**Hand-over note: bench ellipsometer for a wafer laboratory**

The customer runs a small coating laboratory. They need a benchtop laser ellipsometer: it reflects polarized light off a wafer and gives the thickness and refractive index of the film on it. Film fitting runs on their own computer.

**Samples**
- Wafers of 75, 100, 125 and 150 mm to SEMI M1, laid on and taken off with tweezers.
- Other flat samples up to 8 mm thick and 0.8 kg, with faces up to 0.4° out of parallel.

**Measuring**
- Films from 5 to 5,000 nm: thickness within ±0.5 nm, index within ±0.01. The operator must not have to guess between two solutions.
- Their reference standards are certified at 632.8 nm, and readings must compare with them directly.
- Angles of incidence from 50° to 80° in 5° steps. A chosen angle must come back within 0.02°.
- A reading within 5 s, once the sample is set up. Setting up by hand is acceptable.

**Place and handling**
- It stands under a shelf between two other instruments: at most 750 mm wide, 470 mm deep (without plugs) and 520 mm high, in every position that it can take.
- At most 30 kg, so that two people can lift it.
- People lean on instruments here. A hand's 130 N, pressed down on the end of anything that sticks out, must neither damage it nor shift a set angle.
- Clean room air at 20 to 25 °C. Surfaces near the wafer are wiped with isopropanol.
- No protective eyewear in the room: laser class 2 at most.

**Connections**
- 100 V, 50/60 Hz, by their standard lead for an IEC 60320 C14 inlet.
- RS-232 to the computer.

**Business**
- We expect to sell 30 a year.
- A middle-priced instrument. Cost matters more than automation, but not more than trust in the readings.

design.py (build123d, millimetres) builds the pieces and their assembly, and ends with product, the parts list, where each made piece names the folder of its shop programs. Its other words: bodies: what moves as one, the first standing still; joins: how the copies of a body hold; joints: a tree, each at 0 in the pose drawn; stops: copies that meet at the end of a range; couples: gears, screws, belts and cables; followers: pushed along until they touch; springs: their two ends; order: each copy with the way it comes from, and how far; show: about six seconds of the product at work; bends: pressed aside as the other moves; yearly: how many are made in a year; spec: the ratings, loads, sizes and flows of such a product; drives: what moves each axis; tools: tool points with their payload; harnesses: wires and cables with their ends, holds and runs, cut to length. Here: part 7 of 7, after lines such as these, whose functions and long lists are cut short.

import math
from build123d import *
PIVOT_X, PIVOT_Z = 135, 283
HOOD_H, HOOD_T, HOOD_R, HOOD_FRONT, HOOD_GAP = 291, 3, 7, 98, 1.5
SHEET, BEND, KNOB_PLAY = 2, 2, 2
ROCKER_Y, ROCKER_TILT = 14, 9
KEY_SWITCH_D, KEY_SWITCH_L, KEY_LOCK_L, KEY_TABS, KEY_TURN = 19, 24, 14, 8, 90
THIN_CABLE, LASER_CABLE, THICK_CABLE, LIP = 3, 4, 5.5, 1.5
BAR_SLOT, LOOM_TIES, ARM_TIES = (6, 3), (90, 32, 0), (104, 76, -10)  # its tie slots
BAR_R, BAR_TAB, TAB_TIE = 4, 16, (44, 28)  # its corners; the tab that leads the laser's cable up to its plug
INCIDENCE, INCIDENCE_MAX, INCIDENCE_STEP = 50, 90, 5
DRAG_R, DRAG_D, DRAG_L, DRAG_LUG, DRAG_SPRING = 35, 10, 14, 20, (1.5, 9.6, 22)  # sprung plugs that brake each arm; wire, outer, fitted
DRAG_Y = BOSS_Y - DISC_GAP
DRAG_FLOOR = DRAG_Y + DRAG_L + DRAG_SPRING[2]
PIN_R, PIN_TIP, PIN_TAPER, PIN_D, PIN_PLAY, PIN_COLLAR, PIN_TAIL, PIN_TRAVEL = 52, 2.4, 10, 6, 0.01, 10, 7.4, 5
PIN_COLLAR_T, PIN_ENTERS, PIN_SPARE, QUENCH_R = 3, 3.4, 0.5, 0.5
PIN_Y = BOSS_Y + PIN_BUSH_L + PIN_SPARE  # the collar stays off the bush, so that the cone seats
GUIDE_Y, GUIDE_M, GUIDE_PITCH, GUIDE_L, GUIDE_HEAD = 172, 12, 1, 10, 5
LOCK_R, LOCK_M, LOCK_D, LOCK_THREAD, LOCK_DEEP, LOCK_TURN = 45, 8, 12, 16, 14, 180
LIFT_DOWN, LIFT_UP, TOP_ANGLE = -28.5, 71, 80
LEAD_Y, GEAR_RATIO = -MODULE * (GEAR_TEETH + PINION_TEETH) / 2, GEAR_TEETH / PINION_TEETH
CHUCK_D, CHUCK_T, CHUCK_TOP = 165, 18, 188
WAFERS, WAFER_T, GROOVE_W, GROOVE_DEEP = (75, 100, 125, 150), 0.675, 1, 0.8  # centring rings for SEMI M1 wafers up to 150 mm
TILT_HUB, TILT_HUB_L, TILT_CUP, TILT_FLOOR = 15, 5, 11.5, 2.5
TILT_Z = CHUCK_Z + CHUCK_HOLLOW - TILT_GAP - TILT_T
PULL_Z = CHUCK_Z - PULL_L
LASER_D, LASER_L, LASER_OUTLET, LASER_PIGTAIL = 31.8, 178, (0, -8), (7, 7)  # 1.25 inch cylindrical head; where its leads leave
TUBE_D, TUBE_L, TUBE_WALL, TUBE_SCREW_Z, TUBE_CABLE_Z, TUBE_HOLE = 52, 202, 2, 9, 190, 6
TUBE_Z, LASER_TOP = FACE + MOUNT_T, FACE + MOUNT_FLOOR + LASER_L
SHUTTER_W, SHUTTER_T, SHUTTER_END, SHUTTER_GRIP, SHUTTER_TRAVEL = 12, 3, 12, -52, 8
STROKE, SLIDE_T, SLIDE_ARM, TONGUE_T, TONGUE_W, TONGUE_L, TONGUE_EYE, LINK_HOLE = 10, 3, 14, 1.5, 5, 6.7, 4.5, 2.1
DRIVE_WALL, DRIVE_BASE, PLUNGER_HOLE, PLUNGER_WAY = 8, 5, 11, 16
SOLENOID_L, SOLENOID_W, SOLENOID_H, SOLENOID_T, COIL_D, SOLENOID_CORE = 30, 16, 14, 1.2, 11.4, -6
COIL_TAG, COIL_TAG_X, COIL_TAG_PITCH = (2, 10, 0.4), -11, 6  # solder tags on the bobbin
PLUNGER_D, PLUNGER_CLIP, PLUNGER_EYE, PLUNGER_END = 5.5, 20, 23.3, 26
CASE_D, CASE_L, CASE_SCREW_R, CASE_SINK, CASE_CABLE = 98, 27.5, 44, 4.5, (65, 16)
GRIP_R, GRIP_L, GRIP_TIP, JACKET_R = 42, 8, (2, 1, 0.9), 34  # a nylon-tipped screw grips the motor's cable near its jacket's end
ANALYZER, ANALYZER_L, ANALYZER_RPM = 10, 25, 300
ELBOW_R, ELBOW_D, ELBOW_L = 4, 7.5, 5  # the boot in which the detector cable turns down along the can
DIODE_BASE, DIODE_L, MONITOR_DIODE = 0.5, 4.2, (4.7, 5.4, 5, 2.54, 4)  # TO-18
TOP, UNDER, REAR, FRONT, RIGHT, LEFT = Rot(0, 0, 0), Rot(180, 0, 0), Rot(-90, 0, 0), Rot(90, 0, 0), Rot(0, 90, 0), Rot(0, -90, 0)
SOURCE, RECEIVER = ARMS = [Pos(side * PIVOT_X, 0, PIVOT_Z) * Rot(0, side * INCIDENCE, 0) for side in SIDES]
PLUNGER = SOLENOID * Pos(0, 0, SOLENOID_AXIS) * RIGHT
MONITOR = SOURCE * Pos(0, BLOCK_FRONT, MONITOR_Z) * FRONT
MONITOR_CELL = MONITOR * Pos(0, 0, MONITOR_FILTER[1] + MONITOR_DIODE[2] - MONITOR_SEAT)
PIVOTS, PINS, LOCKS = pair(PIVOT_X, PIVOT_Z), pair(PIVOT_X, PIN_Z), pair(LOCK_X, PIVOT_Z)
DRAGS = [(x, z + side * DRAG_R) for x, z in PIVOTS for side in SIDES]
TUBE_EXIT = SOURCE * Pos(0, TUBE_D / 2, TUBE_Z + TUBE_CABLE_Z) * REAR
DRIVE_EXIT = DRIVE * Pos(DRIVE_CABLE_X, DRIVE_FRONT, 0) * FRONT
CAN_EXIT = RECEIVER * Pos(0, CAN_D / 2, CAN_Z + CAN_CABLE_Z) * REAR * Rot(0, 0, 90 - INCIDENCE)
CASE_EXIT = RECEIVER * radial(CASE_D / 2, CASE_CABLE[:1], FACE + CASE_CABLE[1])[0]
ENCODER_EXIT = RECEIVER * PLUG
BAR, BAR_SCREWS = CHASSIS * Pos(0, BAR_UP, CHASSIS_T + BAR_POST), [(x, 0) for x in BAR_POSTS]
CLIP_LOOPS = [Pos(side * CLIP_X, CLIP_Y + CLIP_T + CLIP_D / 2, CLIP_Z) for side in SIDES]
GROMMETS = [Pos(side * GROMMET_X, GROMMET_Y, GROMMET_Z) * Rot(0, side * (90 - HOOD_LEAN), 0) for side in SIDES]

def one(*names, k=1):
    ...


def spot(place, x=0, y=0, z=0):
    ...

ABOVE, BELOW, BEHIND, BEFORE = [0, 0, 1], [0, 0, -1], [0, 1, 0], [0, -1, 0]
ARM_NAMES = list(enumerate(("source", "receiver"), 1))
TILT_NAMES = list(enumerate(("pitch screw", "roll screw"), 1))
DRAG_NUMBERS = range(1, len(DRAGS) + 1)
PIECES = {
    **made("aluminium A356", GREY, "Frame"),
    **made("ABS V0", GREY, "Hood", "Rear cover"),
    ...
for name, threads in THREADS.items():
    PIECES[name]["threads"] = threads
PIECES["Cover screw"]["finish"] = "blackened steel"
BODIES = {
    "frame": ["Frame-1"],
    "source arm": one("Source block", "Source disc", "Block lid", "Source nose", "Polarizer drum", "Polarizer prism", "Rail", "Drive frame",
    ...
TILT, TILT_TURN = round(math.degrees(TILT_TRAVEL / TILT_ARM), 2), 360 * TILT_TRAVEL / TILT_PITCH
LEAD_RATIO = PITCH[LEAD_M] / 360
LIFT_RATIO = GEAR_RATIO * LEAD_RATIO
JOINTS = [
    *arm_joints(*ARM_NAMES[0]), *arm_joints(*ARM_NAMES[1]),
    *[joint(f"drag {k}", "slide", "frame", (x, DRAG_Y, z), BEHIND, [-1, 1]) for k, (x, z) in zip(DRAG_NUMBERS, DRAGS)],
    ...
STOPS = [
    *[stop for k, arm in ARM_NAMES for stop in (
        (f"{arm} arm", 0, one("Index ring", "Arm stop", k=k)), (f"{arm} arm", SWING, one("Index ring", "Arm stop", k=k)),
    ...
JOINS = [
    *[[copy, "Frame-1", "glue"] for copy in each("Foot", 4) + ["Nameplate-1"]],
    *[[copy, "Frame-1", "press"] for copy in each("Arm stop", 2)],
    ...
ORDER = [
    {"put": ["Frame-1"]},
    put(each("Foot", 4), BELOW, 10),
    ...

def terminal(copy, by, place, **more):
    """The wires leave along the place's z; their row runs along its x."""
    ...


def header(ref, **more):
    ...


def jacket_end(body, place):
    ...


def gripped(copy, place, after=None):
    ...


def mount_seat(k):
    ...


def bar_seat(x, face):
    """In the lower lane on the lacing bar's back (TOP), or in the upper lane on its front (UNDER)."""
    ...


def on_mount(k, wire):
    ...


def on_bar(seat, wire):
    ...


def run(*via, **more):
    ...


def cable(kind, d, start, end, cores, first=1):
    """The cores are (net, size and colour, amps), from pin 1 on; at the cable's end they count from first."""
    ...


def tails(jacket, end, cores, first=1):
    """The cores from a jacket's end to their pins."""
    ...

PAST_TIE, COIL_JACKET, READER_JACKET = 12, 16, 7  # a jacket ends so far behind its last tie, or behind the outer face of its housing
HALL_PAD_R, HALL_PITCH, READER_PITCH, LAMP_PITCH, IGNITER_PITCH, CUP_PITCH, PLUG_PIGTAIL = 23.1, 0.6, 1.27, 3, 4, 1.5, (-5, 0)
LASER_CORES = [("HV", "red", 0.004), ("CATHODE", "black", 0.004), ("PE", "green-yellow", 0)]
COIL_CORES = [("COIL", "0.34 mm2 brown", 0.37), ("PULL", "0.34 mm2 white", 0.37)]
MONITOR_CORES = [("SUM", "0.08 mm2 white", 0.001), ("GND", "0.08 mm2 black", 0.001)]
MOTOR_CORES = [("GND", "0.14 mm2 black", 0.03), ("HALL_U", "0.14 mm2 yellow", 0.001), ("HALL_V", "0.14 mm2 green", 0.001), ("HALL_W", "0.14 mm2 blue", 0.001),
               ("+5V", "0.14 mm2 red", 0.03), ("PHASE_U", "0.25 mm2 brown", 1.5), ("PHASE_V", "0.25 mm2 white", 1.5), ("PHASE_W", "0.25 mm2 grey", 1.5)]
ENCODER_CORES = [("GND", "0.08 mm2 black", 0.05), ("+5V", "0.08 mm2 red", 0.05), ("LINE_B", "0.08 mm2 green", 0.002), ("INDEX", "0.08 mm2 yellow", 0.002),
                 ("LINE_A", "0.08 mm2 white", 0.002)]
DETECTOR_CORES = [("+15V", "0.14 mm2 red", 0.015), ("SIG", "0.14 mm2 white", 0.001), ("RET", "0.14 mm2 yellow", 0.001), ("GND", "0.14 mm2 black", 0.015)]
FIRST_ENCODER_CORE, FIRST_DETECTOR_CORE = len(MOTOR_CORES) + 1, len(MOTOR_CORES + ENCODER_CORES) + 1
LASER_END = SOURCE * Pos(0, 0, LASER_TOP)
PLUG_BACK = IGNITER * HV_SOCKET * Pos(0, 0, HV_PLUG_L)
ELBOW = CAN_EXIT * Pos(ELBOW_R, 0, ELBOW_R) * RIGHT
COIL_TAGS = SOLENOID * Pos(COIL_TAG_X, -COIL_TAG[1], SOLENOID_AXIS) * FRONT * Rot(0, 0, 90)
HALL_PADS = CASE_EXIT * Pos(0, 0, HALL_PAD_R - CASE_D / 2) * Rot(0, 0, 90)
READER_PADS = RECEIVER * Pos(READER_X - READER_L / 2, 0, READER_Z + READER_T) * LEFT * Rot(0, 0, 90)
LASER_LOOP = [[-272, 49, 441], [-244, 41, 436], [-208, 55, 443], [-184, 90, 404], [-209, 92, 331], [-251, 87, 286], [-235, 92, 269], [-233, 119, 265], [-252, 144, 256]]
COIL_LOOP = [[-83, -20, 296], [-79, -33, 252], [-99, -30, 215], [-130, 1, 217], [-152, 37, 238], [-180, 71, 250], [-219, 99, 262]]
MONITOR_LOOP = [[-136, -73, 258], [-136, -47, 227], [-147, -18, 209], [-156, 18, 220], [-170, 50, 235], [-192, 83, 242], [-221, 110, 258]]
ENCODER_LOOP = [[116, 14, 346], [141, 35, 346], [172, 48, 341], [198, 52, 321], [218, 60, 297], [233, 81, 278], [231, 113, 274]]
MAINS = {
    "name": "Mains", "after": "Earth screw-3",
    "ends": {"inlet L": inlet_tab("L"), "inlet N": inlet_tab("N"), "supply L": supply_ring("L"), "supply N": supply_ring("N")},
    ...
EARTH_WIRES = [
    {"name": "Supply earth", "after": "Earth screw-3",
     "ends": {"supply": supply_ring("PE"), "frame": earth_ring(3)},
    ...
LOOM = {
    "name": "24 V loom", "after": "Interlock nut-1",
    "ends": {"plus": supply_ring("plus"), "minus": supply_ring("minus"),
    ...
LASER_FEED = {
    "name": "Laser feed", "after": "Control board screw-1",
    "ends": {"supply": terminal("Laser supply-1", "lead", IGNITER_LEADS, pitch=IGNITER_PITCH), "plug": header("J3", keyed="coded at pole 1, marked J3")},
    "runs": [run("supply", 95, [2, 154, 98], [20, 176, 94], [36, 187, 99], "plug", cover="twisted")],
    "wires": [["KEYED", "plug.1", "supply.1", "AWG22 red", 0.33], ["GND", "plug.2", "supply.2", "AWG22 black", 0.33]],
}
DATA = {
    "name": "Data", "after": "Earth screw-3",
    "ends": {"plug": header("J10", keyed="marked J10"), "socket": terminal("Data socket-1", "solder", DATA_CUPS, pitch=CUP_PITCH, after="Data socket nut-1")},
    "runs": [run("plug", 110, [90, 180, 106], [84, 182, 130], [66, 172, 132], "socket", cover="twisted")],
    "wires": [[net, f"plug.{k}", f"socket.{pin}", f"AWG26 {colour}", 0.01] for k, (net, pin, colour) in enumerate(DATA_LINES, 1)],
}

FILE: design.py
# An arm's cables are connected as the arm is built. They hang in loops that take its whole swing, enter the hood through a grommet,
# and are clamped to the frame behind it, so that no pull reaches a plug.
SOURCE_CABLES = {
    "name": "Source arm", "after": "Laser tube-1",
    "ends": {"head": terminal("Laser head-1", "lead", LASER_END * Pos(LASER_OUTLET), after="Laser head-1"),
             "alden": terminal("Laser supply-1", "mould", PLUG_BACK, drawn="Laser plug-1", after="Laser plug-1"),
             "coil": terminal("Solenoid-1", "solder", COIL_TAGS, pitch=COIL_TAG_PITCH, after="Cable tie-1"),
             "diode": terminal("Monitor photodiode-1", "solder", MONITOR_CELL * Pos(0, 0, MONITOR_DIODE[4]), pitch=MONITOR_DIODE[3], after="Monitor photodiode-1"),
             "coil jacket": jacket_end("source arm", DRIVE_EXIT * Pos(0, 0, -COIL_JACKET)),
             "plug jacket": jacket_end("frame", bar_seat(ARM_TIES[-1], TOP) * Pos(0, PAST_TIE, THICK_CABLE / 2) * REAR),
             "solenoid": header("J5", keyed="marked J5, too short to reach J9", after="Clip screw-1"), "monitor": header("J9", keyed="marked J9", after="Clip screw-1")},
    "holds": {"tube": gripped("Tube grommet-1", TUBE_EXIT * Pos(0, 0, -TUBE_WALL / 2)),
              "drive": gripped("Drive grommet-1", DRIVE_EXIT * Pos(0, 0, -DRIVE_WALL / 2)),
              "barrel": gripped("Monitor grommet-1", MONITOR),
              "hood": gripped("Split grommet-1", GROMMETS[0] * Pos(0, 0, -HOOD_T / 2)), "clip": gripped("Cable clip-1", CLIP_LOOPS[0]),
              **{f"bar {k}": on_bar(bar_seat(x, TOP), THICK_CABLE) | {"after": "Clip screw-1"} for k, x in enumerate(ARM_TIES, 1)},
              "tab": on_bar(BAR * Pos(*TAB_TIE, SHEET), LASER_CABLE) | {"after": "Laser plug-1"}},
    "runs": [run("head", 45.8, "tube", 410, *LASER_LOOP, "hood"),
             run("coil", 32, spot(SOURCE, 71, 32, 10), "coil jacket", COIL_JACKET - DRIVE_WALL / 2, "drive", 396, *COIL_LOOP, "hood"),
             run("diode", 34, "barrel", 322, *MONITOR_LOOP, "hood"),
             run("hood", 90, [-178, 134, 268], "clip", 104, [-163, 153, 185], [-138, 177, 177], "bar 1", cover="ties"),
             run("bar 1", 28, "bar 2", 86.1, "bar 3", PAST_TIE, "plug jacket", 33, [30, 178, 173], "solenoid"),
             run("bar 2", 53, "tab", 130, [-44, 182, 250], [-24, 166, 278], "alden"),
             run("bar 3", 132, [45, 186, 168], [84, 190, 134], [101, 180, 120], "monitor")],
    "cables": [cable("3x0.14 screened high-voltage cable, 10 kV", LASER_CABLE, "head", "alden", LASER_CORES),
               cable("2x0.34 cable", THICK_CABLE, "coil jacket", "plug jacket", COIL_CORES),
               cable("low-noise coax", THIN_CABLE, "diode", "monitor", MONITOR_CORES)],
    "wires": tails("coil jacket", "coil", COIL_CORES) + tails("plug jacket", "solenoid", COIL_CORES),
}

# The housings go on after the crimped cores have passed the grommets. Each screen is joined to its 0 V core at the control board only.
RECEIVER_CABLES = {
    "name": "Receiver arm", "after": "Hood screw-1",
    "ends": {"stator": terminal("Motor Hall board-1", "solder", HALL_PADS, pitch=HALL_PITCH, after="Motor Hall board-1"),
             "reader": terminal("Encoder reader-1", "solder", READER_PADS, pitch=READER_PITCH, after="Reader screw-1"),
             "preamp": {"board": "Detector board-1", "ref": "J1", "fitted_in_place": True, "after": "Can grommet-1"},
             "motor jacket": jacket_end("receiver arm", CASE_EXIT * Pos(0, 0, JACKET_R - CASE_D / 2)),
             "reader jacket": jacket_end("receiver arm", ENCODER_EXIT * Pos(0, 0, -READER_JACKET)),
             "elbow": jacket_end("receiver arm", ELBOW),
             "jackets": jacket_end("frame", mount_seat(5) * Pos(0, PAST_TIE, THICK_CABLE / 2) * REAR),
             "motor": header("J6", fitted_in_place=True), "encoder": header("J7", fitted_in_place=True, keyed="marked J7, too short to reach J10"),
             "detector": header("J8", fitted_in_place=True)},
    "holds": {"case": gripped("Motor case-1", CASE_EXIT * Pos(0, 0, GRIP_R - CASE_D / 2), after="Cable grip screw-1"),
              "bush": gripped("Reader grommet-1", ENCODER_EXIT), "can": gripped("Can grommet-1", ELBOW * Pos(0, 0, ELBOW_L - 1)),
              "hood": gripped("Hood grommet-1", GROMMETS[1] * Pos(0, 0, -HOOD_T / 2), after="Hood screw-1"),
              "clip": gripped("Cable clip-2", CLIP_LOOPS[1]), "gusset": on_mount(5, THICK_CABLE)},
    "runs": [run("stator", 10, "motor jacket", GRIP_R - JACKET_R, "case", 145, [192, 60, 292], [224, 76, 295], [237, 107, 287], "hood"),
             run("reader", 6.6, "reader jacket", READER_JACKET, "bush", 260, *ENCODER_LOOP, "hood"),
             run("preamp", 41, spot(RECEIVER, 0, 16, 141), spot(CAN_EXIT, z=-4), "elbow", ELBOW_L - 1, "can", 240, [245, 42, 335], [255, 62, 254], [248, 112, 254], "hood"),
             run("hood", 92, [178, 134, 268], "clip", 88, [166, 156, 175], "gusset", cover="ties"), run("gusset", PAST_TIE, "jackets"),
             run("jackets", 62, [112, 179, 170], [106, 176, 192], "motor"), run("jackets", 36, [108, 174, 168], "encoder"), run("jackets", 42, [108, 174, 147], "detector")],
    "cables": [cable("8x0.14 flexible cable", THICK_CABLE, "motor jacket", "jackets", MOTOR_CORES),
               cable("5x0.08 screened cable", THIN_CABLE, "reader jacket", "jackets", ENCODER_CORES, FIRST_ENCODER_CORE),
               cable("4x0.14 screened flexible cable", THICK_CABLE, "elbow", "jackets", DETECTOR_CORES, FIRST_DETECTOR_CORE)],
    "wires": [*tails("motor jacket", "stator", MOTOR_CORES), *tails("jackets", "motor", MOTOR_CORES),
              *tails("reader jacket", "reader", ENCODER_CORES), *tails("jackets", "encoder", ENCODER_CORES, FIRST_ENCODER_CORE),
              *tails("elbow", "preamp", DETECTOR_CORES), *tails("jackets", "detector", DETECTOR_CORES, FIRST_DETECTOR_CORE)],
}

HARNESSES = [MAINS, *EARTH_WIRES, LOOM, LASER_FEED, DATA, SOURCE_CABLES, RECEIVER_CABLES]


def both(name, value):
    return {f"{arm} {name}": value for _, arm in ARM_NAMES}


SHOW_ANGLE = 70
SHOW_LIFT = round(PIVOT_Z - PIVOT_X / math.tan(math.radians(SHOW_ANGLE)) - CHUCK_TOP - WAFER_T, 1)

product = {
    "name": "Benchtop laser ellipsometer",
    "yearly": 30,
    "pieces": PIECES,
    "bodies": BODIES,
    "joins": JOINS,
    "joints": JOINTS,
    "stops": [{"joint": name, "at": at, "between": between} for name, at, between in STOPS],
    "couples": [{"follows": "lift screw", "drive": "height ring", "ratio": GEAR_RATIO, "between": one("Lift screw", "Lift gear")},
                {"follows": "stage", "drive": "lift screw", "ratio": LEAD_RATIO, "between": one("Lift nut", "Lift screw")}],
    "followers": [
        {"joint": "detent", "between": one("Detent ball", "Shutter"), "toward": -1},
        *[{"joint": f"drag {k}", "between": [f"Drag plug-{k}", f"Spindle-{(k + 1) // 2}"], "toward": -1} for k in DRAG_NUMBERS],
        {"joint": "interlock", "between": one("Interlock plunger", "Rear cover"), "toward": 1},
        {"joint": "chuck.lean", "between": ["Vee seat-1", "Tilt ball-2"], "toward": -1},
        {"joint": "chuck.tilt", "between": ["Flat seat-1", "Tilt ball-3"], "toward": -1},
    ],
    "bends": [["Stop buffer-2", "Compensator slide-1"]],
    "springs": [
        *[{"copy": f"Pin spring-{k}", "from": [f"{arm} pin", [x, PIN_Y + PIN_COLLAR_T, z]], "to": ["frame", [x, GUIDE_Y - GUIDE_L, z]]}
          for (k, arm), (x, z) in zip(ARM_NAMES, PINS)],
        *[{"copy": f"Drag spring-{k}", "from": [f"drag {k}", [x, DRAG_Y + DRAG_L, z]], "to": ["frame", [x, DRAG_FLOOR, z]]} for k, (x, z) in zip(DRAG_NUMBERS, DRAGS)],
        {"copy": "Tilt spring-1", "from": ["chuck", [0, 0, PULL_Z]], "to": ["stage", [0, 0, TILT_Z - TILT_HUB_L]]},
        {"copy": "Return spring-1", "from": ["source arm", spot(PLUNGER, z=SOLENOID_L / 2)], "to": ["compensator", spot(PLUNGER, z=PLUNGER_CLIP + STROKE)]},
    ],
    "drives": [
        {"joint": "analyzer", "by": one("Motor stator", "Motor rotor"), "rated": 0.11, "peak": 0.2, "speed": 6 * ANALYZER_RPM, "brake": False},
        # Rated is the pull at the start of the stroke and peak at its end, both at the coil's rated 5 W
        {"joint": "compensator", "by": one("Solenoid", "Solenoid plunger"), "rated": 0.8, "peak": 8, "speed": 100, "brake": False},
    ],
    "tools": [{"on": "Chuck-1", "at": [0, 0, CHUCK_TOP], "payload_kg": 1}],
    "harnesses": HARNESSES,
    "order": ORDER,
    "show": [
        {"move": {**both("lock", LOCK_TURN), **both("pin", PIN_TRAVEL), "height lock": LOCK_TURN, "shutter": -SHUTTER_TRAVEL}, "seconds": 0.4},
        {"move": both("arm", SHOW_ANGLE - INCIDENCE), "seconds": 1.4},
        {"move": {**both("lock", 0), **both("pin", 0)}, "seconds": 0.4},
        {"move": {"height ring": SHOW_LIFT / LIFT_RATIO}, "seconds": 1.8},
        {"move": {"height lock": 0, "rocker": 2 * ROCKER_TILT, "key": KEY_TURN, "shutter": 0}, "seconds": 0.4},
        {"light": True, "seconds": 0.2},
        *[{"move": {screw: turn for _, screw in TILT_NAMES}, "seconds": 0.3} for turn in (TILT_TURN / 2, 0)],
        {"move": {"analyzer": 1080}, "seconds": 0.6, "steady": True},
        {"move": {"analyzer": 1440, "compensator": STROKE}, "seconds": 0.2, "steady": True},
        {"move": {"analyzer": 2520}, "seconds": 0.6, "steady": True},
    ],
    "spec": {"size": [620, 420, 460], "grams": 27000, "volts": 100, "watts": 35, "wafer": WAFERS[-1], "rpm": ANALYZER_RPM,
             "range_c": [20, 25], "mates": [["Chuck-1", "wafer chuck 150"]],
             "work": [{"drive": "height ring", "by": "finger", "out": "stage", "travel": LIFT_UP - LIFT_DOWN, "newtons": 10}],
             "loads": [{"on": "Chuck-1", "newtons": 10, "way": BELOW, "at": [0, 0, CHUCK_TOP]},
                       {"on": "Laser tube-1", "newtons": 150, "way": BELOW, "at": spot(SOURCE, z=TUBE_Z + TUBE_L)}]},
}
